Schools and clubs teach programming with small flying robots, and pupils of ten and up learn more when their code moves something. They need a palm-sized indoor quadcopter that flies from a handset or from a pupil's program. It must hold its place without satellite signals, notice a wall ahead, know its height, tell coloured mats apart and show its state by light that is visible across a room.

It will hit walls, furniture and hands, so the rotors must be shielded from the side. Pupils change the battery between flights, so it must not go in the wrong way round or expose its cell. Teachers do the repairs and don't solder. Rooms are dry. Cost matters a good deal: this is a middle-priced product, bought by the class set.

| Need | Target or limit |
|---|---|
| Volume | 60,000 a year |
| Size, ready to fly | at most 155 x 155 x 40 mm |
| Mass without load | at most 70 g |
| Load carried | 5 g |
| Flight on one charge | 7 minutes |
| Battery voltage, to suit the schools' chargers | 3.7 V |
| Mean power in flight | 16.5 W |
| Distance sensing, ahead and down | to 1 m at least |
| Firmware cable | Micro USB B, shell 7.5 x 2.5 mm |
| Battery change | by a pupil, without tools |
| Motor change | by a teacher in 10 minutes, with simple hand tools |
| Drop on to a hard floor | 1 m, still flies |

---

**Lift inside a 155 mm square**

Weight decides nearly everything. Four small motors and a cell take about 31 g before there is any structure. I budget 54.8 g in all, but the pieces as I have sized them add up to about 60 g, so I size the lift for 65 g with the load. That is 16 g a rotor in hover, and I want about half as much again for control.

The rotors are 54 mm across, on a 72 mm square. Ideal hover power goes inversely with diameter: 44 mm rotors would need 54/44, or 23% more. Filling the 155 mm limit would allow 62 mm and save 13%, but the guards would grow by 12%, and a side push would bend them about 1.12³ = 1.4 times as far. Guard stiffness is already my tightest point, so I stay at 54 mm and 138.5 mm overall.

Each rotor sits straight on the 1 mm shaft of an 8 x 20 mm brushed coreless motor. A gear stage would let a smaller motor turn a larger rotor, but its teeth would take every blocked blade. Brushless motors last longer, but each needs a three-phase stage of six transistors where a brushed one needs a single transistor, and cost matters here.

The motor runs at 45,000 rpm unloaded on 3.7 V, so its constant is 3.7/4712 = 0.785 mN·m/A. At 1.9 A it gives 1.49 mN·m against the 1.4 needed at full power, and turns at (3.7 − 1.9 × 0.82)/0.000785 = 2,730 rad/s, or 26,000 rpm. I expect 26 g of thrust there, 104 g in all, which is 1.6 times the loaded weight. Hover with the load takes about 20,000 rpm and 1.2 A. That needs 2,094 × 0.000785 + 1.2 × 0.82 = 2.6 V, so it still holds when the cell sags to 3 V. The bearings are the motor's own bushes. A stalled winding would draw 4.5 A, so the controller limits each motor to 2.5 A and stops all four after 0.3 s at that limit.

Chopped slowly, the motors would draw their full 4 x 1.2 = 4.8 A from the cell in a loaded hover and empty it in 6.6 minutes at most. So the controller chops at 100 kHz, and in each pause the current flows on through the flyback diodes. With 0.4 V across a diode, each motor is switched on for (2.6 + 0.4)/(3.7 + 0.4) = 73% of the time, and the cell gives the four of them 4.8 x 0.73 = 3.5 A. The current lasts through the pause if the winding has at least 1.1 V x 7.3 µs/2.4 A = 3.3 µH, which is to be measured.

**One frame for guards, arms and deck**

Separate clip-on guards would be easy to replace, but they add joints and weight, and somebody will fly without them. I mould the guards, arms, motor pods and deck as one polypropylene frame. Polypropylene is light and bends in a crash where a stiffer plastic may crack. The price is flexibility.

There are two guard loops, one on each side, and each encloses a front and a rear rotor. The body's flanks are their inner sides. A loop is 7 mm deep with a 0.8 mm wall, flared at the top and finished with a small upright lip. Two struts, 0.85 mm thick and 3.5 mm deep, tie each pod to its loop.

The arms are inverted channels 3.5 mm wide and 4 mm deep. Two 0.7 mm motor leads lie side by side in the 1.8 mm channel, kept in by small tabs. A window above each tab lets the mould form it without a slide. Arms, struts and lugs all end on one plane at z = 20.5, where the chassis meets the frame. Most windows and notches have edges that lean 3°, so that the mould's halves shut on each other without scraping.

**Holding a motor without glue**

The can goes in from above, leads first. Four ribs in the pod's ring grip it by 0.1 mm on the diameter, and two barbs close over its edge. It stands on a silicone bumper that is squeezed by 0.3 mm, pushes the can up against the barbs and keeps it from turning. The bumper's nub passes through the pod's floor and is the landing foot.

The propeller's stem ends 1.4 mm above the can's face and 0.9 mm above its bearing nose, which leaves room for a thin forked lever. On the outer side the pod's rim lies below the can's face, so the lever bears on the motor and doesn't draw it out. Three flats in the propeller's bore, 0.94 mm over the flats, are crushed by the shaft. The propellers are unfilled nylon, in two hands, with red ones in front and black behind to show the heading.

**Who gets which face of the body**

Sensors for height, drift and colour must look down, and the status lamps belong on top. A battery hatch in the belly would take the sensors' place, so the battery goes through the middle and slides in from the rear over 54 mm. The main board, with the controller, radio, inertial sensor and barometer, lies above it, under an opal polycarbonate dome. The belly board, with the optical flow, range and colour sensors, lies below it, and a 12-pole header ahead of the battery joins the two. The forward range sensor has its own small board in a nylon holder at the nose, on a four-wire lead with a plug. The dome is the largest face that pupils see, so the warning is pad printed on its crown, in black letters 2 mm high: KEEP FINGERS AND HAIR AWAY UNTIL ROTORS STAND STILL.

The nylon chassis has 0.75 mm walls. It carries the battery's rails, side guides and stops. Two posts on it rise 4.0 mm past the main board's underside while the header's pins go 2.4 mm into their socket, so the posts find their holes 1.6 mm before the pins do.

The pack holds one 3.7 V, 530 mAh cell and a protection board in a flame-retardant nylon tray and lid, welded ultrasonically. All four motors at their limit, with the electronics, draw about 10.4 A, and the cell is rated at 20 x 0.53 = 10.6 A. That margin is thin, but such peaks are short. The protection should trip at about 18 A and not under 11 A. Sprung forks inside the pack grip two brass blades on the main board, so no live metal stands out of the pack. A rib on the lid passes a notch in the frame's tail, and upside down it strikes the chassis. A spring tongue in the lid catches behind the tail wall; together with the forks' grip it should let go at about 8 N, an estimate to be tested. Pushing the pack in switches the aircraft on, and pulling it out is the only isolation.

**Making and mending 60,000 a year**

At this volume every plastic piece is injection moulded, and all but the sensor holder come from moulds without slides. The bumpers are press moulded, the contacts stamped and the barometer's foam die cut. Boards are 0.8 mm FR4.

The dome clips into the frame. The nose holder and main board follow from below on four screws, then the bumpers and motors from above, with their plugs pressed into sockets on the main board's underside. The chassis, already fitted with lenses, pairing button and belly board, closes everything with six 1.4 x 5 mm screws. The propellers and battery come last. To change a motor, a teacher pulls out the battery, levers off the propeller, takes out the six screws, unplugs the leads and pushes the can up past its barbs.

**Against the brief**

- Size: met, 138.5 x 138.5 x 34.8 mm from feet to dome, within 155 x 155 x 40 mm.
- Mass: met at about 60 g of the 70 g allowed, but 5 g over my own budget.
- Load of 5 g: to be tested. Hover needs only 2.6 V, but the thrust ratio of 1.6 needs 3.7 V at the motors, which the cell gives only while it is fresh, so the reserve for control shrinks through the flight. At 3 V the same sums leave a ratio of only about 1.2, so less weight or a faster winding has to be worked out before release. There is no mount, so it is taped on clear of the belly's sensors and of the warning on the dome.
- Flight time: not shown. With the load the motors take 3.5 A from the cell and the electronics 0.4 A, so 0.53/3.9 gives 8.2 minutes to an empty cell in a steady hover. At the full 16.5 W it is 0.53 x 3.7/16.5, or 7.1 minutes, and the controller stops before the cell is empty. The usable charge is to be measured in flight, and a larger cell fitted if it falls short.
- Mean power: not shown. A steady hover with the load takes 3.9 x 3.7 = 14.4 W of the 16.5 W. The surplus 5 g is in that sum. The 2.1 W left must cover the transistors' switching losses, the ripple in the windings and the manoeuvres, which have to be worked out and then tested in flight.
- Voltage: met, 3.7 V.
- Distance sensing to 1 m, holding place, telling mats apart and light seen across a room: to be tested in classrooms.
- Micro USB B: the socket is on the right side, for firmware only. Its mouth lies about 0.8 mm inside the wall, so the fit of the schools' cables is to be tested.
- Battery change: keyed, and no tools needed. The grip stands out only about 3 mm behind the tail, so the pull of about 8 N is to be tested with pupils.
- Motor change: no soldering; the 10 minutes are to be tested.
- 1 m drop: to be tested.
- Volume: the processes suit 60,000 a year.
- Cost: not costed; parts, moulds and assembly must be priced before release.
- Flying from a handset or a pupil's program: not shown. The main board is to carry the controller and radio, but the software has still to be worked out.
- Rotors shielded from the side: missed, because the guards bend into the blades too easily.

The weakest spot is the guard. A blade tip passes little more than 1 mm from the inner rail, and I estimate that a side push of about 2 N on each lobe closes that gap. The guards also shield only the sides; from above and below, the rotors are open to fingers. The controller's stall cut-off only limits what a blocked blade can do, and the warning on the dome only helps if pupils heed it. This hazard stays open: a light grille above and below the rotors has to be worked out, with its weight and the thrust it costs.

Before release the loops must be made stiffer against a side push. Even at 0.5 m/s the loaded aircraft brings 0.5 x 0.065 x 0.5² = 8 mJ to a wall, while two lobes that give way by 1 mm at 2 N take up only 2 mJ. They need about four times the stiffness, or a wider gap, and the loops' section, weight and gap have to be worked out together. Stiffer loops cost weight, so the side push and a loaded flight are to be tested with them.

The model that follows still has the loops as they were, without the stiffening. The warning is only ink and isn't drawn. The colour sensors, lamps, controller, radio and inertial sensor aren't in the model yet.

design.py (build123d, millimetres) builds the pieces and their assembly, and ends with product, the parts list, where each made piece names the folder of its shop programs. Its other words: bodies: what moves as one, the first standing still; joins: how the copies of a body hold; joints: a tree, each at 0 in the pose drawn; holds_by: the pair that keeps a setting, or hand, or load; stops: copies that meet at the end of a range; followers: pushed along until they touch; cables: drawn only; order: each copy with the way it comes from, and how far; show: about six seconds of the product at work; comes_out: pulls right out; limbs: a latch, tab or flap that bends as part of its piece; yearly: how many are made in a year; spec: the ratings, loads, sizes and flows of such a product; drives: what moves each axis; tools: tool points with their payload; balances: it walks, flies, swims or balances. Part 1 of 2:

FILE: design.py
"""Palm-sized programmable quadcopter. z is up, the nose points to +y."""

import functools
import math

from build123d import *


SPAN = 138.5
HEIGHT = 34.8
ROTOR = 36  # the four rotor axes stand at x, y = +-ROTOR
SEAM = 20.5  # where the frame meets the chassis; arms, struts and lugs end on it
WALL = 0.9  # deck and sensor holder
THIN = 0.75  # chassis and battery case
PLAY = 0.1
SHUT = 3  # degrees that the edge of a window or notch leans, where the mould's halves shut on each other
SHUT_SLOPE = math.tan(math.radians(SHUT))
# Ribs and bosses of all mouldings have root radii of 0.2, which are left off

# Guards: two bell-mouthed loops whose inner sides are the body's flanks
GUARD_LOW = 22.8  # lower edge, at the centre line
GUARD_DEPTH = 7
GUARD_RISE = 0.032  # both edges climb outward by this slope
GUARD_WALL = 0.8
LIP_WIDE, LIP_DEEP = 0.55, 0.7
RIM = SPAN / 2 - LIP_WIDE
# Corners of the front half of the right opening: (x, y, radius) at the lower edge, the same at the rim, and whether it is body flank
LOOP = [
    ((52.4, 8.5, 8), (56.5, 6.4, 5.5), False),
    ((63.9, 16.2, 14), (RIM, 14.7, 18), False),
    ((63.9, 63.9, 20), (RIM, RIM + 0.35, 24), False),
    ((9.7, 63.7, 15), (6.1, 68, 18.5), False),
    ((9.7, 24.3, 14), (6.1, 25.5, 14), False),
    ((19.2, 12.7, 5), (13.4, 11.5, 14), True),
    ((20, 0, 100), (14.6, 0, 45), True),
]
# The bell: share of the depth, share of the flare on a guard, the same on a flank, lean from upright in degrees
BELL = [(-0.7, -0.3, -0.05, 10), (-0.35, -0.155, -0.028, 10), (0, 0, 0, 10), (0.25, 0.125, 0.035, 14), (0.5, 0.275, 0.13, 22), (0.7, 0.43, 0.29, 35), (0.85, 0.61, 0.52, 48), (0.95, 0.82, 0.79, 60), (1, 1, 1, 70)]
LUG_AT, LUG_FOOT, LUG_SLOPE = 29, 5.5, 0.55
STRUT_ANGLE, STRUT_THICK, STRUT_TOP, STRUT_ENDS = 60, 0.85, 24, (28.05, 29.2)

# Deck between the guards
NOSE, TAIL = 39.4, -31.4
DECK_HALF, DECK_TOP, DECK_FLAT = 5.4, 29.7, 21
DECK_NOSE, DECK_TAIL = 27, 28.3
SKIRT_END = 43.5
BUTTON_Y, BUTTON_D, BUTTON_HIGH = 32.2, 4.3, 0.4
TONGUE_WIDE, TONGUE_LONG, TONGUE_SLOT = 4.8, 4.6, 0.8
TONGUE_WEB = 0.5  # where it bends

# Dome
DOME = [(0, 24.8), (5.7, 21.6), (10.2, 15), (13.2, 0.5), (10.4, -15), (5.9, -23), (0, -26.2)]
DOME_SEAT, DOME_RIM, DOME_WALL = 29, 29.9, 1.15
LEDGE, DOME_PLAY = 0.7, 0.15
HOOK_X, HOOK_Y, HOOK_WIDE, HOOK_CATCH, HOOK_BARB = 13.3, (3.6, -3), 2.4, 26.1, 0.4

# Arms and pods; along an arm, sizes count from the rotor axis toward the body
ARM_WIDE, ARM_ROOT, ARM_TOP, ARM_END = 3.5, 6, 24.5, 28.3
CHANNEL = 1.8
TAB_AT, TAB_LONG, TAB_HIGH = (10.6, 24.4), 1, 0.7
POD_D, POD_BORE, POD_TOP, POD_COLLAR = 10, 7.9, 24.7, 19.7
RIB_ANGLES, RIB_WIDE = (65, 115, 245, 295), 1.2  # undrafted ribs in the collar grip the can by 0.1, of which a can 60 K warmer leaves half
POD_BARB, BARB_WIDE, BARB_SLOPE = 0.3, 1.4, 35  # two barbs hold the can down on its bumper and give way to a thumb
LEVER_STEP = 1.2  # from here outward the pod's rim lies below the can's face, so that the propeller lever bears on the motor
POD_FOOT, POD_FLOOR = 1.4, 2.3
LEG_WIDE, LEG_BACK, POCKET_WIDE, POCKET_BACK = 5.9, 8.8, 4.3, 8
LEG_ROOT = 6.6  # both legs beside the can, at the seam; from there they narrow by SHUT a side
POCKET_FOOT = 3.2  # the pocket's width at the pod's floor

# Motor, bumper and propeller
MOTOR_D, MOTOR_L, MOTOR_SHAFT, MOTOR_E, MOTOR_NOSE = 8, 20, 1.0, 5, 3  # shaft and nose
MOTOR_EDGE, CAP_SUNK = 0.4, 0.8  # radius of the can's upper edge; how far the brush cap lies inside its rim
BUMPER_D, BUMPER_WIDE, BUMPER_HIGH, NUB_D = 7.6, 4.7, 1.6, 1.7
CUSHION_D, CUSHION_SQUEEZE = 5.2, 0.3  # presses the can against the barbs with 5 N and keeps it from turning up to 8 mN m, warm or cold
GROOVE_FLOOR = 0.55
MOTOR_FACE = POD_FLOOR + BUMPER_HIGH + MOTOR_L
PROP_Z, PROP_ANGLE, PROP_R = 28.6, 43.5, 27
PROP_BORE, PROP_FLATS = 1.04, 0.94  # three flats in the bore are crushed by the shaft
HUB_D, HUB_HALF, HUB_TOP, STEM_D, STEM_LONG = 3.9, 1.4, 2.9, 2.7, 3.3
# Blade stations: radius, chord in plan, pitch angle, thickness
BLADE = [(1.2, 2.9, 24, 0.95), (3.2, 5, 24, 0.9), (7, 6.5, 23, 0.8), (11, 7.5, 20, 0.75), (15, 7.9, 17, 0.7), (19, 7.5, 14, 0.7), (22.5, 6.2, 12, 0.65), (25, 4.3, 11, 0.65), (26.4, 2.4, 10, 0.6), (PROP_R, 0.8, 10, 0.55)]
BLADE_EDGE, BLADE_CAMBER, BLADE_CONING = 0.4, 0.006, 0.022

# Chassis
FLOOR, BELLY, CHIN_Y, CHIN_Z = 6.3, 4.6, 32, 16
CHASSIS = [(8.7, -31, 3), (14.6, -18.4, 4), (19.3, -12.7, 5), (20.1, 0, 100), (19.3, 12.7, 5), (10.2, 24, 14), (10.2, NOSE, 3)]
BELLY_PLATE = [(3.2, -26, 1.2), (3.2, -21, 3), (12.8, -13, 3.5), (12.8, 13.5, 3.5), (3.2, 21.5, 3), (3.2, 34.3, 1.2)]
LABEL = (23, 22, 0.15)
# Windows on the belly's centre line: y, width, length, corner radius
FLOW_WINDOW, RANGE_WINDOW = (0, 7.4, 7.4, 0.5), (8.5, 9, 5.2, 1.5)
COLOUR_WINDOWS = [(17.3, 4.4, 6.6, 0.5), (-15.4, 4.4, 6.6, 0.5)]
FLOW_SLIT, RANGE_BEZEL = (0.7, 2.6), 0.5  # two grooves that trail from the flow window; the step round the range window
LAMP_X, LAMP_Y, LAMP_LONG, LAMP_TOP = 9.6, 16.6, 6.2, 10.4
LAMP_RIM, LAMP_RIM_HIGH = 0.8, 0.2  # a rim inside the wall round each lens, whose face leans by SHUT
PAIR_AT, PAIR_D, PAIR_DIMPLE = (-16.3, -0.8), 2, (4.6, 0.6)  # the button ends flush with the floor, in a dimple
PAIR_GUIDE, PAIR_COLLAR = 12, (3.2, 0.8)  # top of the button's sleeve; the collar that rests on it
CASE_SCREWS = [(x, y) for x in (17, -17) for y in (6.6, -6.6)] + [(5.8, 36.4), (-5.8, 36.4)]
SCREW_D, SCREW_PITCH, SCREW_HEAD, SCREW_WASHER, HEAD_HIGH = 1.4, 0.45, 2.5, 4.5, 0.7
PILOT, CLEAR, BOSS_D, WELL_D = 0.8, 1.6, 3, 3.3  # the pilot as a share of its screw
SMALL_D, SMALL_PITCH, SMALL_HEAD, SMALL_CLEAR = 1, 0.3, 2, 1.2  # the belly board's screws
SPIGOT, SCREW_SEAT = 19.9, 18.7
# The frame's six bosses enter sockets in the chassis. One round socket places it and a slot opposite clocks it; the other four only seat.
DATUM_SOCKET, SLOT_SOCKET, SOCKET_FLOAT = CASE_SCREWS[0], CASE_SCREWS[2], 0.5  # float: how much longer the slot is, and how much wider the four
CASE_CLEAR = 1.8  # ISO 273 coarse
# Two posts dowel the belly board and find their holes in the main board 1.6 before the header's pins reach their socket
POST_X, POST_D, POST_TOP, POST_POINT, POST_HOLES = 5.9, 2.2, 27.9, 0.9, (2.3, 2)

# Nose sensor holder
HOLDER_HALF, HOLDER_FRONT, HOLDER_LOW, HOLDER_TOP = 5, 44.1, 16, 26.8
EYE_Z, EYE, BEZEL = 19.1, (6.2, 2.4), (7, 4.4)
SLIT_X, SLIT_WIDE, SLIT_LONG = 2, 1.2, 2.2
# The two lower barbs stand on a spring tongue between the floor's slits; it dips while the board passes under the two rigid upper ones
SNAP_BARB, SNAP_THICK, SNAP_KERF = 0.4, 0.6, 0.6  # height of a barb, thickness of the tongue, width of the cuts that free its end

# Boards
BOARD = 0.8
MAIN_Z, BELLY_Z = 23.9, 8.1  # undersides
MAIN_TOP = MAIN_Z + BOARD
MAIN_BOARD = [(8.1, -24, 1), (11.8, -19.6, 2), (11.8, -5.7, 0.6), (15.1, -5.7, 0.3), (15.1, -4.75, 0.5), (18.1, -4.75, 0.3), (18.3, 0, 20),
              (18.1, 4.75, 0.3), (15.1, 4.75, 0.5), (15.1, 5.7, 0.3), (11.8, 5.7, 0.6), (11.8, 19.4, 2), (8.1, 23.9, 5), (8.1, 34.3, 1)]
PEGS, PEG_D = [(10, 17.8), (-10, 17.8)], 1.2  # dowel the main board to the frame beside the battery blades
NOSE_SCREWS = [(6.1, 29.8), (-6.1, 29.8)]
REAR_SCREWS = [(9.6, -19), (-9.6, -19)]
BELLY_BOARD = [(4, -19.8, 1), (4, -17, 1), (11.6, -12, 1), (11.6, 13.4, 1), (8.2, 13.4, 1), (8.2, 28.6, 1)]
BELLY_SCREWS = [(x, y) for x in (9, -9) for y in (9.5, -9.5)]
RANGE_BOARD, RANGE_Y, RANGE_Z = (8, 7.5), 40.3, 20.75  # size, rear face, middle
RANGE_LEADS, RANGE_LEAD_Z = (-1.95, -0.65, 0.65, 1.95), 21.7
SOCKET_R, USB_X, RANGE_SOCKET_Y, STACK_Y, STACK_PITCH = 9.2, 15.7, 30.2, 25.7, 1.27
STACK_SOCKET, STACK_ENGAGED = 4.4, 2.4  # height of the socket; how far the pins stand in it
SWITCH_HIGH, SWITCH_BODY, SWITCH_TRAVEL, PLUNGER_D = 1.6, 1.2, 0.15, 1.5
ACTION_GAP, PAIR_GAP = 0.25, 0.35  # free travel that takes up the tolerances
BARO_AT, BARO, FOAM = (9.4, -0.4), (2.5, 2, 0.95), (4, 7, 3)
FOAM_BARE = 4  # the foam is glued to the board at its two ends; this much of its middle is bare, over the vent

# Battery pack
PACK_HALF, PACK_LOW, PACK_TOP = 13.5, 9.9, 20.3
PACK_BACK, GRIP_HALF, GRIP_END = -25, 9.4, -34.2
PACK_FRONT, SNOUT_HALF, SNOUT_END = 15, 7.2, 21.9
PACK_SPLIT = PACK_TOP - THIN
PACK_TAB = (-32.5, 2.6, 1.3)  # y, diameter, height
PACK_LEAD = (1.1, 0.45)  # length and height of the lead-in on the snout and the shoulders, above and below
KEY_WIDE, KEY_HIGH = 1, 1.4  # rib on the lid: it passes a notch in the frame's tail, and upside down it strikes the chassis's sill
WELD_DEEP, WELD_SHEAR, WELD_PILOT = 0.35, 0.2, 0.25  # the lid's shear joint: depth, interference, and the pilot below it
CATCH_WIDE, CATCH_THICK, CATCH_ROOT, CATCH_TIP, CATCH_SLOT = 14, 1.1, -19, TAIL + 0.65, 0.7  # spring tongue in the lid
CATCH_BEAM = 6  # the lid is as thick as the tongue this far ahead of its root, from wall to wall
CATCH_HIGH, CATCH_IN, CATCH_OUT, CATCH_X = 1, 25, 55, (1.6, 5)  # its two noses behind the frame's tail wall, their ramps in degrees and their sides
CELL, CELL_Y, TAPE = (24, 34.6, 7.5), -6.6, 0.2
CELL_TAB_X, CELL_TAB, CELL_TAB_LAP = 9.5, (2.2, 0.15), 3.2  # width and thickness of a tab; how far it is folded down the board
GUARD_BOARD, GUARD_BOARD_Y = (25.1, 8.2), 11.9  # protection board: size, rear face
BULKHEAD, GROOVE_DEEP = 0.85, 1.2  # the wall between that board and the cell; the lap of the ribs in front of it
POLE_X, POLE_Z = 3.3, 16.6
BLADE_TIP, BLADE_POST, BLADE_PINS, BLADE_STRIP = 17, (22.3, 23.6), (20.9, 22.9), 0.8
BLADE_SLOT = 1.2  # the snout's slot leads the blade in and keeps it from overbending the fork
FORK_WIDE, FORK_STRIP, FORK_PINCH = 3.4, 0.2, 0.3
FORK_ROOT, FORK_FLARE, FORK_LEAF, FORK_TIP = (100, 0.4), (45, 0.6), 6.2, 1.1  # angle and inner radius of the two bends, and the straights after them
LEAD_D, LEAD_Z, SIGNAL_D, PLUG_GRIP = 0.7, 22.2, 0.4, 0.02  # motor leads are AWG 28

# Battery bay
RAIL_X, ROOF_X, ROOF_END = (11.75, 12.6), (12.15, 13.25), 15.1  # the chassis's rails under the pack and the frame's over it
GUIDE_X, GUIDE_TOP = (13.52, 14.35), 13  # side guides, which leave the pack 0.15 each way
MOUTH_Y = -18.5  # the chassis's walls end blunt here, at the sill, and not in a feather edge

LOW = (Align.CENTER, Align.CENTER, Align.MIN)
HIGH = (Align.CENTER, Align.CENTER, Align.MAX)
# Rotors: name, x and y side, direction of the diagonal, clockwise or not
ROTORS = [("front left", -1, 1, 135, True), ("front right", 1, 1, 45, False), ("rear right", 1, -1, -45, True), ("rear left", -1, -1, -135, False)]
PODS = [Location((sx * ROTOR, sy * ROTOR, 0), (0, 0, turn)) for _, sx, sy, turn, _ in ROTORS]


# ---------------------------------------------------------------- outlines and drafted forms

def outline(corners, z=0.0, grow=0.0, rise=0.0):
    """A closed outline through corners (x, y, radius), anticlockwise, moved outward by grow, on the plane z + rise * x."""
    lift = lambda p: Vector(p.X, p.Y, z + rise * p.X)
    points, arcs = [Vector(x, y) for x, y, _ in corners], []
    for k, p in enumerate(points):
        a, b = (p - points[k - 1]).normalized(), (points[(k + 1) % len(points)] - p).normalized()
        turn = math.atan2(a.cross(b).Z, a.dot(b))
        side, inward = math.copysign(1, turn), (b - a).normalized()
        r = max(corners[k][2] + side * grow, 0.1)
        p = p - inward * (side * grow / math.cos(turn / 2))
        run = r * abs(math.tan(turn / 2))
        arcs.append([lift(q) for q in (p - a * run, p + inward * (r / math.cos(turn / 2) - r), p + b * run)])
    edges = []
    for arc, after in zip(arcs, arcs[1:] + arcs[:1]):
        edges += [Edge.make_three_point_arc(*arc), Edge.make_line(arc[2], after[0])]
    return Wire(edges)


def both_sides(half):
    """The right half of a symmetric outline, rear to front, completed by the left."""
    return half + [(-x, y, r) for x, y, r in reversed(half) if x]


def oblong(x0, x1, y0, y1, r=0.2):
    return [(x1, y0, r), (x1, y1, r), (x0, y1, r), (x0, y0, r)]


def drafted(corners, z0, z1, draft=1.0, grow=0.0):
    """A prism that has the outline at z0 and narrows toward z1."""
    return Solid.make_loft([outline(corners, z0, grow), outline(corners, z1, grow - abs(z1 - z0) * math.tan(math.radians(draft)))], ruled=True)


def pin(x, y, d, z0, z1, draft=0.7):
    """A round pin or boss of diameter d at z0 that narrows toward z1."""
    return Solid.make_cone(d / 2, d / 2 - abs(z1 - z0) * math.tan(math.radians(draft)), abs(z1 - z0), Plane((x, y, z0), z_dir=(0, 0, z1 - z0)))


def slab(x0, x1, y0, y1, z0, z1):
    return Solid.make_box(x1 - x0, y1 - y0, z1 - z0, Plane((x0, y0, z0)))


def prism(points, way):
    return Solid.extrude(Face(Wire.make_polygon(points)), way)


def with_mirror(*solids):
    return [*solids, *(s.mirror(Plane.YZ) for s in solids)]


def pilot_hole(x, y, z0, z1, d=SCREW_D):
    """The cored hole for a tapping screw, with its lead-in at z0."""
    way = math.copysign(1, z1 - z0)
    return pin(x, y, PILOT * d + 0.03, z0, z1, 0.55).fuse(pin(x, y, d + 0.1, z0, z0 + way * 0.22 * d, 35))


def window(x0, x1, y0, y1, z0, z1):
    """A window, cored from above, at a catch or tab that lies at z0. Its side x1 lies in a wall; the other three lean by SHUT."""
    out, draft = (z1 - z0) * SHUT_SLOPE, (z1 - z0) * math.tan(math.radians(0.7))
    return Solid.make_loft([outline(oblong(x0, x1, y0, y1, 0.1), z0), outline(oblong(x0 - out, x1 + draft, y0 - out, y1 + out, 0.1), z1)], ruled=True)


def u_slot(y, wide, long, slot, z0, z1):
    """The slot round a tongue on the centre line, whose round end is centred at y and whose root lies toward +y."""
    with BuildPart() as cut:
        with BuildSketch(Plane.XY.offset(z0)) as u:
            with Locations((0, y + long)):
                Rectangle(wide + 2 * slot, long + wide / 2 + slot, align=(Align.CENTER, Align.MAX))
                fillet(u.vertices().group_by(Axis.Y)[0], wide / 2)
                SlotCenterToCenter(2 * long, wide, rotation=90, mode=Mode.SUBTRACT)
        extrude(amount=z1 - z0)
    return cut.part


def egg(z, grow=0.0, scale=1.0):
    """The dome's oval at height z, moved outward by grow, then scaled about its middle."""
    base = Edge.make_spline([Vector(x, y) for x, y, _ in both_sides([(x, y, 0) for x, y in reversed(DOME)])], periodic=True)
    spots = [(base.position_at(k / 32), base.tangent_at(k / 32)) for k in range(32)]
    points = [Vector((p.X + t.Y * grow) * scale, (p.Y - t.X * grow) * scale, z) for p, t in spots]
    return Wire([Edge.make_spline(points, periodic=True, parameters=list(range(33)))])


def egg_prism(z0, z1, grow):
    return Solid.extrude(Face(egg(z0, grow)), (0, 0, z1 - z0))


# ---------------------------------------------------------------- frame

def loop_corners(guard_share, flank_share):
    half = [tuple(a + (b - a) * (flank_share if flank else guard_share) for a, b in zip(low, rim)) for low, rim, flank in LOOP]
    return half + [(x, -y, r) for x, y, r in reversed(half) if y]


@functools.cache
def guard_opening():
    """The air inside the right guard."""
    return Solid.make_loft([outline(loop_corners(g, f), GUARD_LOW + h * GUARD_DEPTH, rise=GUARD_RISE) for h, g, f, _ in BELL])


@functools.cache
def guard_hull():
    """The right guard's outside, filled: the bell one wall further out, and the upright lip on top of it."""
    top = GUARD_LOW + GUARD_DEPTH
    levels = [outline(loop_corners(g, f), GUARD_LOW + h * GUARD_DEPTH - GUARD_WALL * math.sin(math.radians(lean)), GUARD_WALL * math.cos(math.radians(lean)), GUARD_RISE) for h, g, f, lean in BELL[:-1]]
    under_lip = outline(loop_corners(1, 1), top - LIP_DEEP, LIP_WIDE - 0.05, GUARD_RISE)
    lip = Solid.make_loft([under_lip, outline(loop_corners(1, 1), top, LIP_WIDE, GUARD_RISE)], ruled=True)
    return Solid.make_loft(levels + [under_lip]).fuse(lip)


def roof(z, far=90, to=60):
    """All that lies between the shallow V through z on the centre line and the level 'to'."""
    return prism([(-far, -far, z + GUARD_RISE * far), (0, -far, z), (far, -far, z + GUARD_RISE * far), (far, -far, to), (-far, -far, to)], (0, 2 * far, 0))


def above_deck(half, drop=0.0, past=1.0):
    """All that lies above the deck's crown, lowered by drop."""
    with BuildPart() as air:
        with BuildSketch(Plane.YZ):
            with BuildLine():
                Line((-DECK_FLAT, DECK_TOP - drop), (DECK_FLAT, DECK_TOP - drop))
                front = TangentArc((DECK_FLAT, DECK_TOP - drop), (NOSE + past, DECK_NOSE - drop - 0.3 * past), tangent=(1, 0))
                rear = TangentArc((-DECK_FLAT, DECK_TOP - drop), (TAIL - past, DECK_TAIL - drop - 0.3 * past), tangent=(-1, 0))
                Polyline(front @ 1, (NOSE + past + 0.2, HEIGHT), (TAIL - past - 0.2, HEIGHT), rear @ 1)
            make_face()
        extrude(amount=half, both=True)
    return air.part


def deck_level(y):
    radius = ((NOSE - DECK_FLAT) ** 2 + (DECK_TOP - DECK_NOSE) ** 2) / 2 / (DECK_TOP - DECK_NOSE)
    return DECK_TOP - radius + math.sqrt(radius ** 2 - (y - DECK_FLAT) ** 2)


def bay_roof():
    """A rail over each quarter of the pack. The arm's two walls run on to it and a rib ties it to the screw boss, so that it also stiffens the arm's root."""
    top, (x, y), rail = GUARD_LOW + GUARD_DEPTH + 2, CASE_SCREWS[0], sum(ROOF_X) / 2
    corner = [drafted(oblong(*ROOF_X, y - 0.55, ROOF_END), top, SEAM, 0.6), drafted(oblong(rail, x, y - 0.5, y + 0.5), top, SEAM, 0.6)]
    for side in (1.3, -1.3):
        corner.append(PODS[1] * drafted(oblong((rail - ROTOR) * math.sqrt(2) + side, 2 - ARM_END, side - 0.6, side + 0.6), top, SEAM, 0.6))
    return with_mirror(*corner, *(rib.mirror(Plane.XZ) for rib in corner))


@functools.cache
def frame_hull():
    """Both guards filled, and the deck with its end walls, dome ledge, bosses and ribs."""
    top = GUARD_LOW + GUARD_DEPTH + 2
    lug = lambda at, foot, depth: prism([(at - foot / 2, 0, SEAM), (at + foot / 2, 0, SEAM), (at + foot / 2 + 6 * LUG_SLOPE, 0, SEAM + 6), (at - foot / 2 - 6 * LUG_SLOPE, 0, SEAM + 6)], (0, depth, 0))
    with BuildPart() as under:  # what lies below the guards' lower edge, save the strut lugs and the body's skirt
        add(roof(GUARD_LOW, to=10))
        for turn, sides in ((0, (1,)), (180, (-1,)), (-90, (1, -1))):
            for side in sides:
                add(Rot(0, 0, turn) * Pos(0, 55) * lug(side * LUG_AT, LUG_FOOT, 20), mode=Mode.SUBTRACT)
        add(prism([(0, TAIL, SEAM), (0, SKIRT_END, SEAM), (0, SKIRT_END + 6, SEAM + 6), (0, TAIL - 0.2, SEAM + 6)], (24, 0, 0)), mode=Mode.SUBTRACT)
    with BuildPart() as deck:
        add(above_deck(14, WALL) & prism([(-15, TAIL, SEAM), (-15, NOSE, SEAM), (-15, NOSE + 0.12, top), (-15, TAIL - 0.12, top)], (30, 0, 0)) & drafted(both_sides([(9.6, -40, 1), (9.6, -22, 1), (14.5, -10, 1), (14.5, 10, 1), (9.6, 22, 1), (9.6, 50, 1)]), top, SEAM, 0.7))
        for end, way in ((NOSE, 1), (TAIL, -1)):
            add(prism([(-11, end, SEAM), (-11, end + way * 0.12, top), (-11, end - way * (WALL + 0.05), top), (-11, end - way * (WALL - 0.1), SEAM)], (22, 0, 0)))
        add(egg_prism(DOME_SEAT - WALL, top, WALL + PLAY))
        for x, y in CASE_SCREWS:
            add(pin(x, y, BOSS_D + 0.15, top, SPIGOT))
        add(bay_roof())
        add(with_mirror(drafted(oblong(USB_X - 0.7, USB_X + 4, -0.45, 0.45), top, MAIN_TOP, 0.6)))  # back the main board at the pairing switch and the USB socket
        for x, y in PEGS:
            add([pin(x, y, PEG_D + 0.9, top, MAIN_TOP), pin(x, y, PEG_D, MAIN_TOP, MAIN_Z), pin(x, y, PEG_D - 0.02, MAIN_Z, MAIN_Z - 0.4, 25)])
        for x, y in NOSE_SCREWS:
            add([pin(x, y, BOSS_D + 0.9, top, MAIN_TOP + WALL), pin(x, y, BOSS_D - 0.15, MAIN_TOP + WALL, MAIN_TOP + PLAY)])  # shoulder and pilot for the sensor holder
        for x, y in REAR_SCREWS:
            add(pin(x, y, BOSS_D + 0.1, top, MAIN_TOP))
        for y in HOOK_Y:  # catches for the dome's hooks
            add(with_mirror(slab(HOOK_X + 0.05, HOOK_X + 0.95, y - HOOK_WIDE / 2, y + HOOK_WIDE / 2, HOOK_CATCH, DOME_SEAT)))
        add(pin(0, BUTTON_Y, 1.7, deck_level(BUTTON_Y) - WALL / 2, MAIN_TOP + SWITCH_HIGH + ACTION_GAP, 3))  # presses the action switch
        add(roof(GUARD_LOW + GUARD_DEPTH), mode=Mode.SUBTRACT)
    with BuildPart() as hull:
        add(deck.part)
        add(with_mirror(guard_hull().cut(under.part)))
    return hull.part


@functools.cache
def frame_air():
    """The openings of both guards down to the seam, and the trough of the deck between them."""
    trough = drafted(oblong(-DECK_HALF, DECK_HALF, TAIL - 0.7, NOSE + 0.7, 0.4), HEIGHT, MAIN_TOP, SHUT, (HEIGHT - DECK_TOP) * SHUT_SLOPE)
    return [*with_mirror(guard_opening().cut(slab(0, 90, -90, 90, 0, SEAM))), above_deck(DECK_HALF + 1) & trough]


def between_flanks(top, foot):
    """All between two flanks along an arm, which stand top apart at the seam and foot apart under the pod."""
    return prism([(-POD_D, -top / 2, SEAM), (-POD_D, top / 2, SEAM), (-POD_D, foot / 2, POD_FOOT), (-POD_D, -foot / 2, POD_FOOT)], (2 * POD_D, 0, 0))


def pod_flanks():
    return between_flanks(LEG_ROOT, LEG_ROOT - 2 * (SEAM - POD_FOOT) * SHUT_SLOPE)


def inner_leg_side():
    """The inner leg seen from the side. Its back, which is open, runs on upward as the back of the lead pocket."""
    back = lambda z: ((POD_TOP - z) * SHUT_SLOPE - POCKET_BACK, z)
    side = [(0, POD_TOP + 1), back(POD_TOP + 1), back(SEAM), (-6.2, POD_FOOT + 2.6), (-4.4, POD_FOOT), (0, POD_FOOT)]
    return prism([(x, -POD_D / 2, z) for x, z in side], (0, POD_D, 0))


@functools.cache
def rotor_mount():
    """One pod, filled, with its arm and two struts; +x points away from the body."""
    r, half = POD_D / 2, LEG_WIDE / 2
    with BuildPart() as mount:
        add(pin(0, 0, POD_D, SEAM, POD_TOP, 0.6))
        flare = [(-1, r - 0.4, 0.2), (0.5 - r, half, 2), (-LEG_BACK, half, 0.6)]
        add(drafted(flare + [(x, -y, radius) for x, y, radius in reversed(flare)], SEAM, POD_TOP, 0.6))
        with BuildSketch(Plane.YZ.offset(-LEG_BACK + 1)) as arm:
            with Locations((0, SEAM)):
                Trapezoid(ARM_WIDE, ARM_TOP - SEAM, 89, align=(Align.CENTER, Align.MIN))
            fillet(arm.vertices().group_by(Axis.Y)[-1], 0.6)
        extrude(amount=LEG_BACK - 1 - ARM_END)
        add(drafted([(3.2 - ARM_END, ARM_WIDE / 2 - 0.3, 0.2), (0.1 - ARM_END, ARM_ROOT / 2, 0.2), (0.1 - ARM_END, -ARM_ROOT / 2, 0.2), (3.2 - ARM_END, 0.3 - ARM_WIDE / 2, 0.2)], SEAM, ARM_TOP - 0.6))
        thick, thin = STRUT_THICK / 2, STRUT_THICK / 2 - 0.06
        strut = prism([(r - 0.5, -thick, SEAM), (r - 0.5, thick, SEAM), (r - 0.5, thin, STRUT_TOP), (r - 0.5, -thin, STRUT_TOP)], (30, 0, 0))
        strut &= prism([(0, -1, SEAM), (STRUT_ENDS[0], -1, SEAM), (STRUT_ENDS[1], -1, STRUT_TOP), (0, -1, STRUT_TOP)], (0, 2, 0))
        add([Rot(0, 0, side * STRUT_ANGLE) * strut for side in (1, -1)])
        add(pin(0, 0, POD_D, SEAM, POD_COLLAR, 0.6))
        with BuildPart(mode=Mode.PRIVATE) as legs:
            add(pin(0, 0, POD_D, SEAM, POD_FOOT, 0.6))
            fillet(legs.edges().sort_by(Axis.Z)[0], 1)
            add(inner_leg_side() & between_flanks(LEG_WIDE, LEG_WIDE - 0.4))
            add(pod_flanks(), mode=Mode.INTERSECT)
        add(legs.part)
    return mount.part


@functools.cache
def mount_hollows():
    """What is cored from above (bore, lead pocket, foot hole, windows over the tabs) and from below (the arm's channel, less its tabs; the barbs' undersides)."""
    over, tip, wall = POD_TOP + 1, MOTOR_D / 2 - POD_BARB, MOTOR_D / 2 + 0.22
    slope, rim = math.radians(BARB_SLOPE), MOTOR_FACE - PLAY
    ramp = [(r, MOTOR_FACE - MOTOR_EDGE + (MOTOR_EDGE + 0.01) / math.cos(slope) - (r - MOTOR_D / 2 + MOTOR_EDGE) * math.tan(slope)) for r in (wall, tip)]
    edge = [(BARB_WIDE / 2 + (MOTOR_FACE - z) * SHUT_SLOPE, z) for z in (POD_FLOOR, over)]
    wedge = prism([(x, 0, z) for x, z in edge] + [(-x, 0, z) for x, z in reversed(edge)], (0, POD_D, 0))
    across = lambda side: [Rot(0, 0, turn) * (prism([(-POD_D / 2, y, z) for y, z in side], (POD_D, 0, 0)) & wedge) for turn in (0, 180)]
    barbs = across([*ramp, (tip, MOTOR_FACE + 0.18), (wall, POD_TOP), (wall + 0.3, POD_TOP), (wall + 0.3, ramp[0][1])])
    under_barbs = across([*ramp, (tip - (ramp[1][1] - POD_COLLAR) * SHUT_SLOPE, POD_COLLAR), (wall + 0.05, POD_COLLAR)])
    pocket = [outline(oblong(-POCKET_BACK - 1, 0, -wide / 2, wide / 2), z) for wide, z in ((POCKET_WIDE, over), (POCKET_WIDE - PLAY, SEAM), (POCKET_FOOT, POD_FLOOR))]
    with BuildPart() as above:
        add(pin(0, 0, POD_BORE + 0.01, POD_FLOOR, over, -0.53))
        add([Rot(0, 0, a) * slab(0, POD_D, -RIB_WIDE / 2, RIB_WIDE / 2, POD_COLLAR, POD_TOP) for a in RIB_ANGLES], mode=Mode.SUBTRACT)
        add(Solid.make_cylinder(POD_BORE / 2, over - POD_COLLAR, Plane((0, 0, POD_COLLAR))))
        add(pin(0, 0, POD_BORE + 0.7, POD_TOP + 0.1, POD_TOP - 0.5, 35))
        add(drafted(oblong(LEVER_STEP, POD_D / 2 + 0.3, -POD_D / 2 - 0.2, POD_D / 2 + 0.2, 1), over, rim, 3))
        add(pin(0, 0, POD_BORE + 0.6, rim + 0.1, rim - 0.4, 35) & slab(LEVER_STEP + 0.2, POD_D, -POD_D, POD_D, 0, over))
        add(barbs + under_barbs, mode=Mode.SUBTRACT)
        add(slab(-POD_D / 2, POD_D / 2, -POD_D / 2, POD_D / 2, POD_FOOT, POD_COLLAR).cut(pod_flanks()), mode=Mode.SUBTRACT)  # the open sides are cored from below
        add(Solid.make_loft(pocket, ruled=True) & inner_leg_side())
        add(Solid.make_cylinder((NUB_D - 0.06) / 2, POD_FLOOR - POD_FOOT, Plane((0, 0, POD_FOOT))))
    windows = [Rot(0, 0, 90) * window(0, CHANNEL / 2 + 0.1, at - TAB_LONG / 2, at + TAB_LONG / 2, SEAM + TAB_HIGH, over) for at in TAB_AT]
    with BuildPart() as below:
        add(drafted(oblong((ROOF_X[0] - ROTOR) * math.sqrt(2) - CHANNEL, 1 - POCKET_BACK, -CHANNEL / 2, CHANNEL / 2), SEAM, ARM_TOP - GUARD_WALL, 0.7))
        for at in TAB_AT:
            add(slab(-at - TAB_LONG / 2, -at + TAB_LONG / 2, 0, CHANNEL, SEAM, SEAM + TAB_HIGH), mode=Mode.SUBTRACT)
    return [above.part, *windows], [below.part, *under_barbs]


@functools.cache
def frame_features():
    """What stands on the hull, what is cored from above, and what is cored from below."""
    above, below = mount_hollows()
    level = deck_level(BUTTON_Y)
    with BuildPart() as button:
        add(pin(0, BUTTON_Y, BUTTON_D, level - 0.5, level + BUTTON_HIGH, 3))
        fillet(button.edges().sort_by(Axis.Z)[-1], 0.3)
    with BuildPart() as dome_seat:
        add(egg_prism(DOME_SEAT, HEIGHT, DOME_PLAY))
        add(egg_prism(DOME_SEAT - WALL, DOME_SEAT, -LEDGE))
        for y in HOOK_Y:
            add(with_mirror(window(HOOK_X - 1.7, HOOK_X + 0.05, y - HOOK_WIDE / 2 - 0.15, y + HOOK_WIDE / 2 + 0.15, HOOK_CATCH, HEIGHT)))
    tongue = u_slot(BUTTON_Y, TONGUE_WIDE, TONGUE_LONG, TONGUE_SLOT, deck_level(BUTTON_Y + TONGUE_LONG) - WALL - 0.2, HEIGHT)
    seam_line = slab(0.8 - DECK_HALF, DECK_HALF - 0.8, NOSE - 1.3, NOSE - 0.9, deck_level(NOSE - 1.1) - 0.15, HEIGHT)
    holes = [pilot_hole(x, y, SPIGOT, 26.9 if y > CHIN_Y else 27.5) for x, y in CASE_SCREWS]
    holes += [pilot_hole(x, y, MAIN_TOP + PLAY, MAIN_Z + 4.6) for x, y in NOSE_SCREWS] + [pilot_hole(x, y, MAIN_TOP, MAIN_Z + 4.6) for x, y in REAR_SCREWS]
    web = above_deck(TONGUE_WIDE, WALL + 0.3).cut(above_deck(TONGUE_WIDE, TONGUE_WEB))
    web &= drafted(oblong(-TONGUE_WIDE / 2 - 0.3, TONGUE_WIDE / 2 + 0.3, BUTTON_Y + 1.1, BUTTON_Y + TONGUE_LONG + 0.3), MAIN_TOP + WALL, DECK_TOP, 2)
    usb_notch = drafted(oblong(USB_X + 2, USB_X + 5, -4.2, 4.2), SEAM, MAIN_Z + 0.3, SHUT)  # Micro USB B shell, 7.5 x 2.5
    nose_notch = drafted(oblong(-4.2, 4.2, NOSE - 1.2, NOSE + 1), SEAM, MAIN_TOP + WALL + PLAY)
    key_notch = drafted(oblong(-KEY_WIDE / 2 - 0.3, KEY_WIDE / 2 + 0.3, TAIL - 0.5, TAIL + WALL + 0.5), SEAM, PACK_TOP + KEY_HIGH + 0.4, 3)
    return ([*(p * rotor_mount() for p in PODS), button.part],
            [*(p * s for p in PODS for s in above), dome_seat.part, tongue, seam_line],
            [*(p * s for p in PODS for s in below), *holes, web, usb_notch, nose_notch, key_notch])


def make_frame():
    standing, from_above, from_below = frame_features()
    with BuildPart() as frame:
        add(frame_hull())
        add(frame_air(), mode=Mode.SUBTRACT)
        add(standing)
        add(from_below, mode=Mode.SUBTRACT)
        add(from_above, mode=Mode.SUBTRACT)
    return frame.part


# ---------------------------------------------------------------- dome

def dome_form(wall):
    """The dome's crown, filled, one wall inside its outside: ovals that shrink as on an ellipse."""
    half, rise, levels = DOME[3][0], HEIGHT - DOME_RIM, []
    for turn in (0, 15, 30, 45, 60, 73, 86):
        c, s = math.cos(math.radians(turn)), math.sin(math.radians(turn))
        lean = math.atan2(s * half, c * rise)
        levels.append(egg(DOME_RIM + rise * s - wall * math.sin(lean), -wall * math.cos(lean) / c, c))
    return Solid.make_loft([levels[0], *levels[2:]] if wall else levels)


def dome_hooks():
    """Four hooks that catch under the frame."""
    x, z = HOOK_X, HOOK_CATCH - 0.05
    side = [(x - 0.05, DOME_RIM - 0.1), (x - DOME_WALL, DOME_RIM - 0.1), (x - 1.1, z - 1), (x - 0.05, z - 1), (x + 0.05 + HOOK_BARB, z - 0.2), (x + 0.05 + HOOK_BARB, z), (x - 0.05, z)]
    return with_mirror(*(prism([(u, y - HOOK_WIDE / 2, w) for u, w in side], (0, HOOK_WIDE, 0)) for y in HOOK_Y))


def make_dome():
    with BuildPart() as dome:
        add([dome_form(0), egg_prism(DOME_SEAT, DOME_RIM, 0)])
        add([dome_form(DOME_WALL), egg_prism(DOME_SEAT, DOME_RIM, -DOME_WALL)], mode=Mode.SUBTRACT)
        add(dome_hooks())
    return dome.part


# ---------------------------------------------------------------- chassis

@functools.cache
def tub(wall=0.0):
    """The chassis filled, one wall inside its outside: drafted sides, a chin under the nose and a rounded bottom edge."""
    def level(z):
        back = max(CHIN_Z - z, 0) * (NOSE - CHIN_Y) / (CHIN_Z - FLOOR) + 0.25 * wall * (z <= CHIN_Z)
        return outline(both_sides(CHASSIS[:-1] + [(CHASSIS[-1][0] - 0.04 * (SEAM - z), NOSE - back, CHASSIS[-1][2])]), z, -wall - 0.016 * (SEAM - z))
    with BuildPart() as form:
        add(Solid.make_loft([level(z) for z in (FLOOR + wall, CHIN_Z, SEAM)], ruled=True))
        fillet(form.faces().sort_by(Axis.Z)[0].edges(), 1.3 - wall)
    return form.part


def belly_form(wall=0.0):
    with BuildPart() as form:
        add(drafted(both_sides(BELLY_PLATE), BELLY + wall, LAMP_TOP + 1 + wall, -7, -wall))
        fillet(form.faces().sort_by(Axis.Z)[0].edges(), 0.9 - 0.7 * wall)
    return form.part


def lamp_corner(play=0.0):
    return oblong(LAMP_X + play, LAMP_X + 9, LAMP_Y + play, LAMP_Y + LAMP_LONG - play, 0.3)


def lamp_pockets():
    return with_mirror(drafted(lamp_corner(), FLOOR, LAMP_TOP, 0.55))


def lamp_rims():
    top = LAMP_TOP + LAMP_RIM
    inside = drafted(both_sides(CHASSIS), top + 1, FLOOR - 1, SHUT, -THIN - LAMP_RIM_HIGH - 0.016 * (SEAM - top))
    return with_mirror(drafted(oblong(LAMP_X - LAMP_RIM, LAMP_X + 9, LAMP_Y - LAMP_RIM, LAMP_Y + LAMP_LONG + LAMP_RIM, 0.3), FLOOR, top).cut(inside))


def boss_socket(x, y):
    """The socket for one of the frame's bosses, with its lead-in."""
    d = BOSS_D if (x, y) in (DATUM_SOCKET, SLOT_SOCKET) else BOSS_D + SOCKET_FLOAT
    with BuildPart() as socket:
        for grow, deep, taper in ((0, SEAM - SPIGOT, 2), (0.5 if d == BOSS_D else 0.2, 0.3, 45)):
            with BuildSketch(Plane((x, y, SEAM))):
                if (x, y) == SLOT_SOCKET:
                    SlotCenterToCenter(SOCKET_FLOAT, d + grow)
                else:
                    Circle((d + grow) / 2)
            extrude(amount=-deep, taper=taper)
    return socket.part


@functools.cache
def chassis_features():
    """The chassis filled; its room, less all that stands in it; and what is cored from below."""
    label = oblong(-LABEL[0] / 2, LABEL[0] / 2, 0.4 - LABEL[1] / 2, 0.4 + LABEL[1] / 2, 1)
    with BuildPart() as whole:
        add([tub(), belly_form()])
    with BuildPart() as room:
        add([tub(THIN), belly_form(THIN) & slab(-20, 20, -30, 40, 0, FLOOR + THIN + 0.5), belly_form(THIN) & slab(-20, 20, 25, 40, 0, SEAM)])
        slot = lambda out, side: both_sides([(PACK_HALF + 3 + out, -40 - out, 0.3), (PACK_HALF + 3 + out, MOUTH_Y + out, 0.3), (PACK_HALF + side, MOUTH_Y + out, 0.1), (PACK_HALF + side, -10 + out, 0.3)])
        sill = PACK_LOW - PLAY
        add(Solid.make_loft([outline(slot(0, 0.22), sill), outline(slot((SEAM - sill) * SHUT_SLOPE, 0.35), SEAM)], ruled=True))  # battery slot
        add(lamp_rims(), mode=Mode.SUBTRACT)
        for x, y in CASE_SCREWS:  # screw wells, tied to the wall
            r, out = WELL_D / 2 + THIN + 0.15, math.copysign(1, x)
            add(drafted(oblong(*sorted((x - out * r, x + out * 3 * r)), y - r, y + (3 * r if y > CHIN_Y else r), r - 0.1), FLOOR, SEAM, 0.55), mode=Mode.SUBTRACT)
        inner, outer = GUIDE_X
        for x, y in CASE_SCREWS[:4]:  # battery guides
            add(drafted(oblong(*sorted((x, math.copysign(inner, x))), y - 0.55, y + 0.55), FLOOR, SEAM - 1, 0.55), mode=Mode.SUBTRACT)
        well = CASE_SCREWS[1][1]
        mouth = [(outer, MOUTH_Y + 0.3, 0.2), (outer, well - 2, 0.2), (outer + 1, well - 2, 0.2), (outer + 1, well, 0.2), (inner, well, 0.2), (inner, MOUTH_Y + 2.5, 2), (inner + 0.2, MOUTH_Y + 0.3, 0.2)]
        add(with_mirror(drafted(mouth, FLOOR, GUIDE_TOP, 0.55), drafted(oblong(inner, outer, PACK_FRONT - 4, PACK_FRONT + 0.7), FLOOR, GUIDE_TOP, 0.55)), mode=Mode.SUBTRACT)
        add(with_mirror(drafted(oblong(*RAIL_X, PACK_BACK, PACK_FRONT + 0.5), BELLY, PACK_LOW - PLAY, 0.6)), mode=Mode.SUBTRACT)  # battery rails, level with the sill
        add(with_mirror(drafted(oblong(9, 17.5, PACK_FRONT + 0.02, PACK_FRONT + 1.1), BELLY, GUIDE_TOP, 0.6)), mode=Mode.SUBTRACT)  # battery stops
        add(drafted(label, BELLY + THIN - 0.1, BELLY + THIN + 0.2, 30, 0.8), mode=Mode.SUBTRACT)  # keeps the wall's thickness behind the label field
        add(with_mirror(pin(POST_X, STACK_Y, POST_D + 0.8, FLOOR, BELLY_Z, 2)), mode=Mode.SUBTRACT)
        for x, y in BELLY_SCREWS:
            add(pin(x, y, 2.5 * SMALL_D, BELLY, BELLY_Z, 1), mode=Mode.SUBTRACT)
        add(pin(*PAIR_AT, PAIR_D + 3 * PLAY + 2 * THIN, FLOOR, PAIR_GUIDE, 0.55), mode=Mode.SUBTRACT)
        add(pin(*PAIR_AT, PAIR_DIMPLE[0] + 2.2, FLOOR, FLOOR + PAIR_DIMPLE[1] + THIN, 30), mode=Mode.SUBTRACT)
        add([boss_socket(x, y) for x, y in CASE_SCREWS])
        add([pin(x, y, CASE_CLEAR + 0.05, SPIGOT, SCREW_SEAT, 1) for x, y in CASE_SCREWS])
        add([pilot_hole(x, y, BELLY_Z, BELLY + THIN + LABEL[2], SMALL_D) for x, y in BELLY_SCREWS])
    below = [pin(x, y, WELL_D + 0.15, BELLY, SCREW_SEAT, 0.55) for x, y in CASE_SCREWS]
    below += [drafted(oblong(-w / 2, w / 2, y - l / 2, y + l / 2, r), BELLY, FLOOR, 5) for y, w, l, r in (FLOW_WINDOW, RANGE_WINDOW, *COLOUR_WINDOWS)]
    below += [drafted(label, BELLY, BELLY + LABEL[2], 10)]
    below += with_mirror(prism([(LAMP_X, -LAMP_Y, FLOOR), (LAMP_X, -LAMP_Y - 6.5, FLOOR), (LAMP_X + 3.4, -LAMP_Y, FLOOR)], (0, 0, LABEL[2])))
    below += [pin(*PAIR_AT, PAIR_D + 3 * PLAY, FLOOR, PAIR_GUIDE, 0.55), pin(*PAIR_AT, PAIR_DIMPLE[0], FLOOR, FLOOR + PAIR_DIMPLE[1], 45)]
    (y, w, l, _), (wide, long), sunk = FLOW_WINDOW, FLOW_SLIT, BELLY + LABEL[2] + 0.15
    below += with_mirror(drafted(oblong(w / 2 - wide, w / 2 - 0.1, y - l / 2 - long, y - l / 2 + 0.6), BELLY, sunk, 10))
    y, w, l, r = RANGE_WINDOW
    below += [drafted(oblong(-w / 2, w / 2, y - l / 2, y + l / 2, r), BELLY, sunk, 10, RANGE_BEZEL)]
    return whole.part, room.part, below


def guide_posts():
    neck, lean = POST_TOP - POST_POINT, 0.55
    neck_d = POST_D - 2 * (neck - BELLY_Z) * math.tan(math.radians(lean))
    return with_mirror(pin(POST_X, STACK_Y, POST_D, BELLY_Z, neck, lean).fuse(pin(POST_X, STACK_Y, neck_d, neck, POST_TOP, 30)))


def make_chassis():
    whole, room, below = chassis_features()
    with BuildPart() as chassis:
        add(whole)
        add(room, mode=Mode.SUBTRACT)
        add(below + lamp_pockets(), mode=Mode.SUBTRACT)
        add(guide_posts())
    return chassis.part


def make_pairing_button():
    """A pin that slides in the chassis's sleeve and reaches up to its switch."""
    r, (collar, thick), taper = PAIR_D / 2, PAIR_COLLAR, 0.01
    tip, top = FLOOR - PAIR_GUIDE, MAIN_Z - SWITCH_HIGH - PAIR_GAP - PAIR_GUIDE
    with BuildPart() as button:
        with BuildSketch(Plane.XZ):
            Polygon((0, tip), (r + taper * tip, tip), (r, 0), (collar / 2, 0), (collar / 2 - 0.02, thick), (r - 0.1, thick), (r - 0.1 - taper * top, top), (0, top), align=None)
        revolve(axis=Axis.Z)
        fillet(button.edges().filter_by(GeomType.CIRCLE).sort_by(Axis.Z)[0], 0.4)
    return button.part


def make_right_lens():
    with BuildPart() as lens:
        add(tub())
        add(drafted(lamp_corner(PLAY), LAMP_TOP - 0.04, FLOOR - 0.5, 0.55), mode=Mode.INTERSECT)
    return lens.part


def make_left_lens():
    with BuildPart() as lens:
        add(make_right_lens())
        mirror(about=Plane.YZ, mode=Mode.REPLACE)
    return lens.part

# ---------------------------------------------------------------- nose sensor holder

@functools.cache
def holder_features():
    """The holder filled; the pocket cored from the rear; the eye cored from the front; the slits over the board's barbs, and those round the spring tongue under them."""
    rear, (wide, high) = NOSE + 0.2, RANGE_BOARD
    seat, end, floor, side = RANGE_Y + BOARD + 0.05, HOLDER_FRONT - WALL - 0.1, RANGE_Z - high / 2 - PLAY, SLIT_X + SLIT_WIDE / 2
    plan = both_sides([(HOLDER_HALF, rear, 0.2), (HOLDER_HALF, HOLDER_FRONT - 1.5, 0.8), (HOLDER_HALF - 1.2, HOLDER_FRONT, 0.8)])
    with BuildPart() as whole:
        add([drafted(plan, MAIN_TOP, HOLDER_LOW, 0.6), drafted(plan, MAIN_TOP, HOLDER_TOP, 2)])
        add(prism([(-6, rear, HOLDER_TOP), (-6, HOLDER_FRONT - 1.5, HOLDER_TOP - 0.6), (-6, HOLDER_FRONT + 0.1, MAIN_TOP + 0.4), (-6, HOLDER_FRONT + 0.1, HEIGHT), (-6, rear, HEIGHT)], (12, 0, 0)), mode=Mode.SUBTRACT)
        x, y = NOSE_SCREWS[0]
        with BuildSketch(Plane.XY.offset(MAIN_TOP)):  # forked tongue, clamped with the main board
            add(Face(outline(both_sides([(2.6, 34.6, 0.5), (2.6, y + 0.6, 0.5), (4, y - 2.3, 0.5), (x + 0.9, y - 2.3, 0.3), (x + 0.9, y + 3.4, 0.8), (4, y + 4.6, 0.5), (4, rear + 0.5, 0.2)]))))
            with Locations(*NOSE_SCREWS):
                Circle(BOSS_D / 2 + 0.02, mode=Mode.SUBTRACT)
        extrude(amount=WALL)
    facing = lambda y, z: Plane((0, y, z), x_dir=(1, 0, 0), z_dir=(0, 1, 0)).location
    with BuildPart() as pocket:
        add(facing(rear, RANGE_Z) * drafted(oblong(-wide / 2, wide / 2, -high / 2, high / 2), 0, seat - rear, 1, PLAY))
        add(facing(RANGE_Y + BOARD, RANGE_Z) * drafted(oblong(0.7 - wide / 2, wide / 2 - 0.7, 0.35 - high / 2, high / 2 - 0.35, 0.4), 0, end - RANGE_Y - BOARD, 1))
        add(facing(rear, RANGE_Z) * drafted(oblong(-SLIT_X, SLIT_X, 0, high / 2), 0, end - rear, 1, PLAY))  # over the spring tongue
        add(with_mirror(facing(rear, RANGE_Z) * drafted(oblong(side + 2 * PLAY, wide / 2, 0, high / 2 + SNAP_BARB - PLAY), 0, seat - rear, 1, PLAY)))  # lets the board dip
        for x in (SLIT_X, -SLIT_X):  # barbs behind the board
            for way in (1, -1):
                edge = RANGE_Z + way * (high / 2 + PLAY)
                add(prism([(x - SLIT_WIDE / 2, y, z) for y, z in ((rear, edge), (RANGE_Y - 0.15, edge - way * SNAP_BARB), (RANGE_Y - 0.05, edge - way * SNAP_BARB), (RANGE_Y - 0.05, edge))], (SLIT_WIDE, 0, 0)), mode=Mode.SUBTRACT)
    with BuildPart() as eye:
        add(facing(HOLDER_FRONT, EYE_Z) * drafted(oblong(-EYE[0] / 2, EYE[0] / 2, -EYE[1] / 2, EYE[1] / 2, 0.9), 0, -WALL - 0.2, 5))
        add(facing(HOLDER_FRONT, EYE_Z - 0.4) * drafted(oblong(-BEZEL[0] / 2, BEZEL[0] / 2, -BEZEL[1] / 2, BEZEL[1] / 2, 0.6), 0, -0.2, 10))
    slit = lambda long, *span: with_mirror(slab(SLIT_X - SLIT_WIDE / 2, SLIT_X + SLIT_WIDE / 2, RANGE_Y - 0.05, RANGE_Y + long, *span))
    slits = (slit(BOARD + 0.05, RANGE_Z + high / 2 - 0.3, HOLDER_TOP) + slit(SLIT_LONG, MAIN_TOP + 0.6, HOLDER_TOP),
             slit(end - RANGE_Y, HOLDER_LOW, floor + SNAP_BARB + PLAY) + with_mirror(slab(side, side + SNAP_KERF, rear, seat, HOLDER_LOW, floor + PLAY))
             + [slab(-side, side, rear, end, HOLDER_LOW, floor - SNAP_THICK)])
    return whole.part, pocket.part, eye.part, slits


def make_sensor_holder():
    whole, pocket, eye, slits = holder_features()
    with BuildPart() as holder:
        add(whole)
        add([pocket, eye, *slits[0], *slits[1]], mode=Mode.SUBTRACT)
    return holder.part


# ---------------------------------------------------------------- propellers and bumper

def blade_middle(r, y, pitch):
    """Height of a blade's cambered middle surface; its leading edge, toward +y, is the higher."""
    return BLADE_CONING * r + y * math.tan(math.radians(pitch)) - 3 * BLADE_CAMBER * y * y


def blade_section(r, chord, pitch, thick):
    at = lambda y, up: Vector(r, y, blade_middle(r, y, pitch) + up / 2)
    back, front = -chord / 2, chord / 2
    return Wire([Edge.make_three_point_arc(at(back, BLADE_EDGE), at(0, thick), at(front, BLADE_EDGE)), Edge.make_line(at(front, BLADE_EDGE), at(front, -BLADE_EDGE)),
                 Edge.make_three_point_arc(at(front, -BLADE_EDGE), at(0, -thick), at(back, -BLADE_EDGE)), Edge.make_line(at(back, -BLADE_EDGE), at(back, BLADE_EDGE))])


def make_anticlockwise_propeller():
    seat = MOTOR_FACE + MOTOR_E - PROP_Z  # the shaft's end is the stop
    with BuildPart() as propeller:
        with BuildSketch(Plane.XZ):
            with BuildLine():
                Polyline((0, seat), (PROP_BORE / 2, seat), (PROP_BORE / 2, 0.3 - STEM_LONG), (PROP_BORE / 2 + 0.2, -STEM_LONG), (STEM_D / 2, -STEM_LONG), (STEM_D / 2 + 0.1, -HUB_HALF - 0.5), (HUB_D / 2, -HUB_HALF), (HUB_D / 2, HUB_HALF))
                crown = RadiusArc((HUB_D / 2, HUB_HALF), (0.5, HUB_TOP), -1.8)
                Polyline(crown @ 1, (0, HUB_TOP), (0, seat))
            make_face()
        revolve(axis=Axis.Z)
        with PolarLocations(0, 3, 90):
            add(prism([(x, -0.3, z) for x, z in ((PROP_FLATS / 2, seat), (PROP_FLATS / 2, 0.6 - STEM_LONG), (PROP_BORE / 2 + 0.05, 0.3 - STEM_LONG), (PROP_BORE / 2 + 0.05, seat))], (0, 0.6, 0)))
        with PolarLocations(0, 2):
            add(Solid.make_loft([blade_section(*station) for station in BLADE]))
    return propeller.part


def make_clockwise_propeller():
    with BuildPart() as propeller:
        add(make_anticlockwise_propeller())
        mirror(about=Plane.XZ, mode=Mode.REPLACE)
    return propeller.part


def make_bumper():
    """The motor's cushion; its nub passes through the pod's floor and is the foot."""
    with BuildPart() as bumper:
        Cylinder(BUMPER_D / 2, BUMPER_HIGH, align=LOW)
        Cylinder(CUSHION_D / 2, BUMPER_HIGH + CAP_SUNK + CUSHION_SQUEEZE, align=LOW)
        Box(BUMPER_D, BUMPER_WIDE, 2 * BUMPER_HIGH, align=LOW, mode=Mode.INTERSECT)
        with Locations((1.2, 0, GROOVE_FLOOR)):  # way for the leads
            Box(BUMPER_D, CHANNEL, 2 * BUMPER_HIGH, align=(Align.MAX, Align.CENTER, Align.MIN), mode=Mode.SUBTRACT)
        Cylinder(NUB_D / 2, POD_FLOOR, align=HIGH)
        fillet(bumper.edges().sort_by(Axis.Z)[0], 0.6)
    return bumper.part


# ---------------------------------------------------------------- battery pack

PACK = both_sides([(0, GRIP_END - 0.3, 25), (GRIP_HALF, GRIP_END + 1.2, 1.6), (GRIP_HALF, PACK_BACK, 0.2), (PACK_HALF, PACK_BACK, 0.6), (PACK_HALF, PACK_FRONT, 1.8), (SNOUT_HALF, PACK_FRONT, 0.2), (SNOUT_HALF, SNOUT_END, 1.4)])


def pack_lead_ins(z, way):
    """Wedges that bevel the front edges of the snout and the shoulders, at the pack's top (way -1) or bottom (way 1)."""
    long, high = PACK_LEAD
    wedge = lambda y, x0, x1: prism([(x0, y - 2 * long, z - way * high), (x0, y + 0.1, z - way * high), (x0, y + 0.1, z + way * high * (1 + 0.1 / long))], (x1 - x0, 0, 0))
    return [wedge(SNOUT_END, -PACK_HALF, PACK_HALF), *with_mirror(wedge(PACK_FRONT, SNOUT_HALF + 0.3, PACK_HALF + 1))]


@functools.cache
def tray_room():
    """The tray's inside: room for the cell and its swelling, a bulkhead that takes the push on the protection board, ribs that take the pull, slots for the blades."""
    floor, top, back, half = PACK_LOW + THIN, PACK_SPLIT - WELD_DEEP - WELD_PILOT - PLAY, GUARD_BOARD_Y - PLAY / 2, BLADE_SLOT / 2
    with BuildPart() as bulkhead:
        add(drafted(oblong(-PACK_HALF, PACK_HALF, back - BULKHEAD, back), floor, top, 0.55))
        notch = oblong(CELL_TAB_X - CELL_TAB[0] / 2 - 0.4, CELL_TAB_X + CELL_TAB[0] / 2 + 0.4, back - 2, back + 1)
        add(with_mirror(drafted(notch, top, floor + CELL[2] / 2 - 0.5)), mode=Mode.SUBTRACT)
    funnel = lambda throat, mouth, end: both_sides([(throat, SNOUT_END - 1.5, 0.2), (throat, SNOUT_END - 0.45, 0.3), (mouth, SNOUT_END + 0.05, 0.3), (mouth, SNOUT_END + end, 0.2)])
    sill = POLE_Z - 1.9
    out = (PACK_SPLIT - sill) * SHUT_SLOPE
    blade_way = Solid.make_loft([outline(funnel(half - 0.02, half + 0.4, 0.8), sill), outline(funnel(half + 0.03, half + 0.5 + out, 0.8 + out), PACK_SPLIT)], ruled=True)
    with BuildPart() as room:
        add(drafted(PACK, PACK_SPLIT, floor, 0.55, -THIN))
        add(bulkhead.part, mode=Mode.SUBTRACT)
        add(with_mirror(drafted(oblong(GUARD_BOARD[0] / 2 - GROOVE_DEEP, PACK_HALF, GUARD_BOARD_Y + BOARD + PLAY, PACK_FRONT), floor, top, 0.55)), mode=Mode.SUBTRACT)
        add(with_mirror(Pos(POLE_X) * blade_way))
    return room.part


def tray_form():
    y, d, high = PACK_TAB
    with BuildPart() as form:
        add(drafted(PACK, PACK_SPLIT, PACK_LOW, 0.55))
        fillet(form.faces().sort_by(Axis.Z)[0].edges(), 0.4)
        add(pack_lead_ins(PACK_LOW, 1), mode=Mode.SUBTRACT)
        add(pin(0, y, d, PACK_LOW, PACK_LOW - high, 8))  # finger tab
    return form.part


def make_battery_tray():
    with BuildPart() as tray:
        add(tray_form())
        add(tray_room(), mode=Mode.SUBTRACT)
    return tray.part
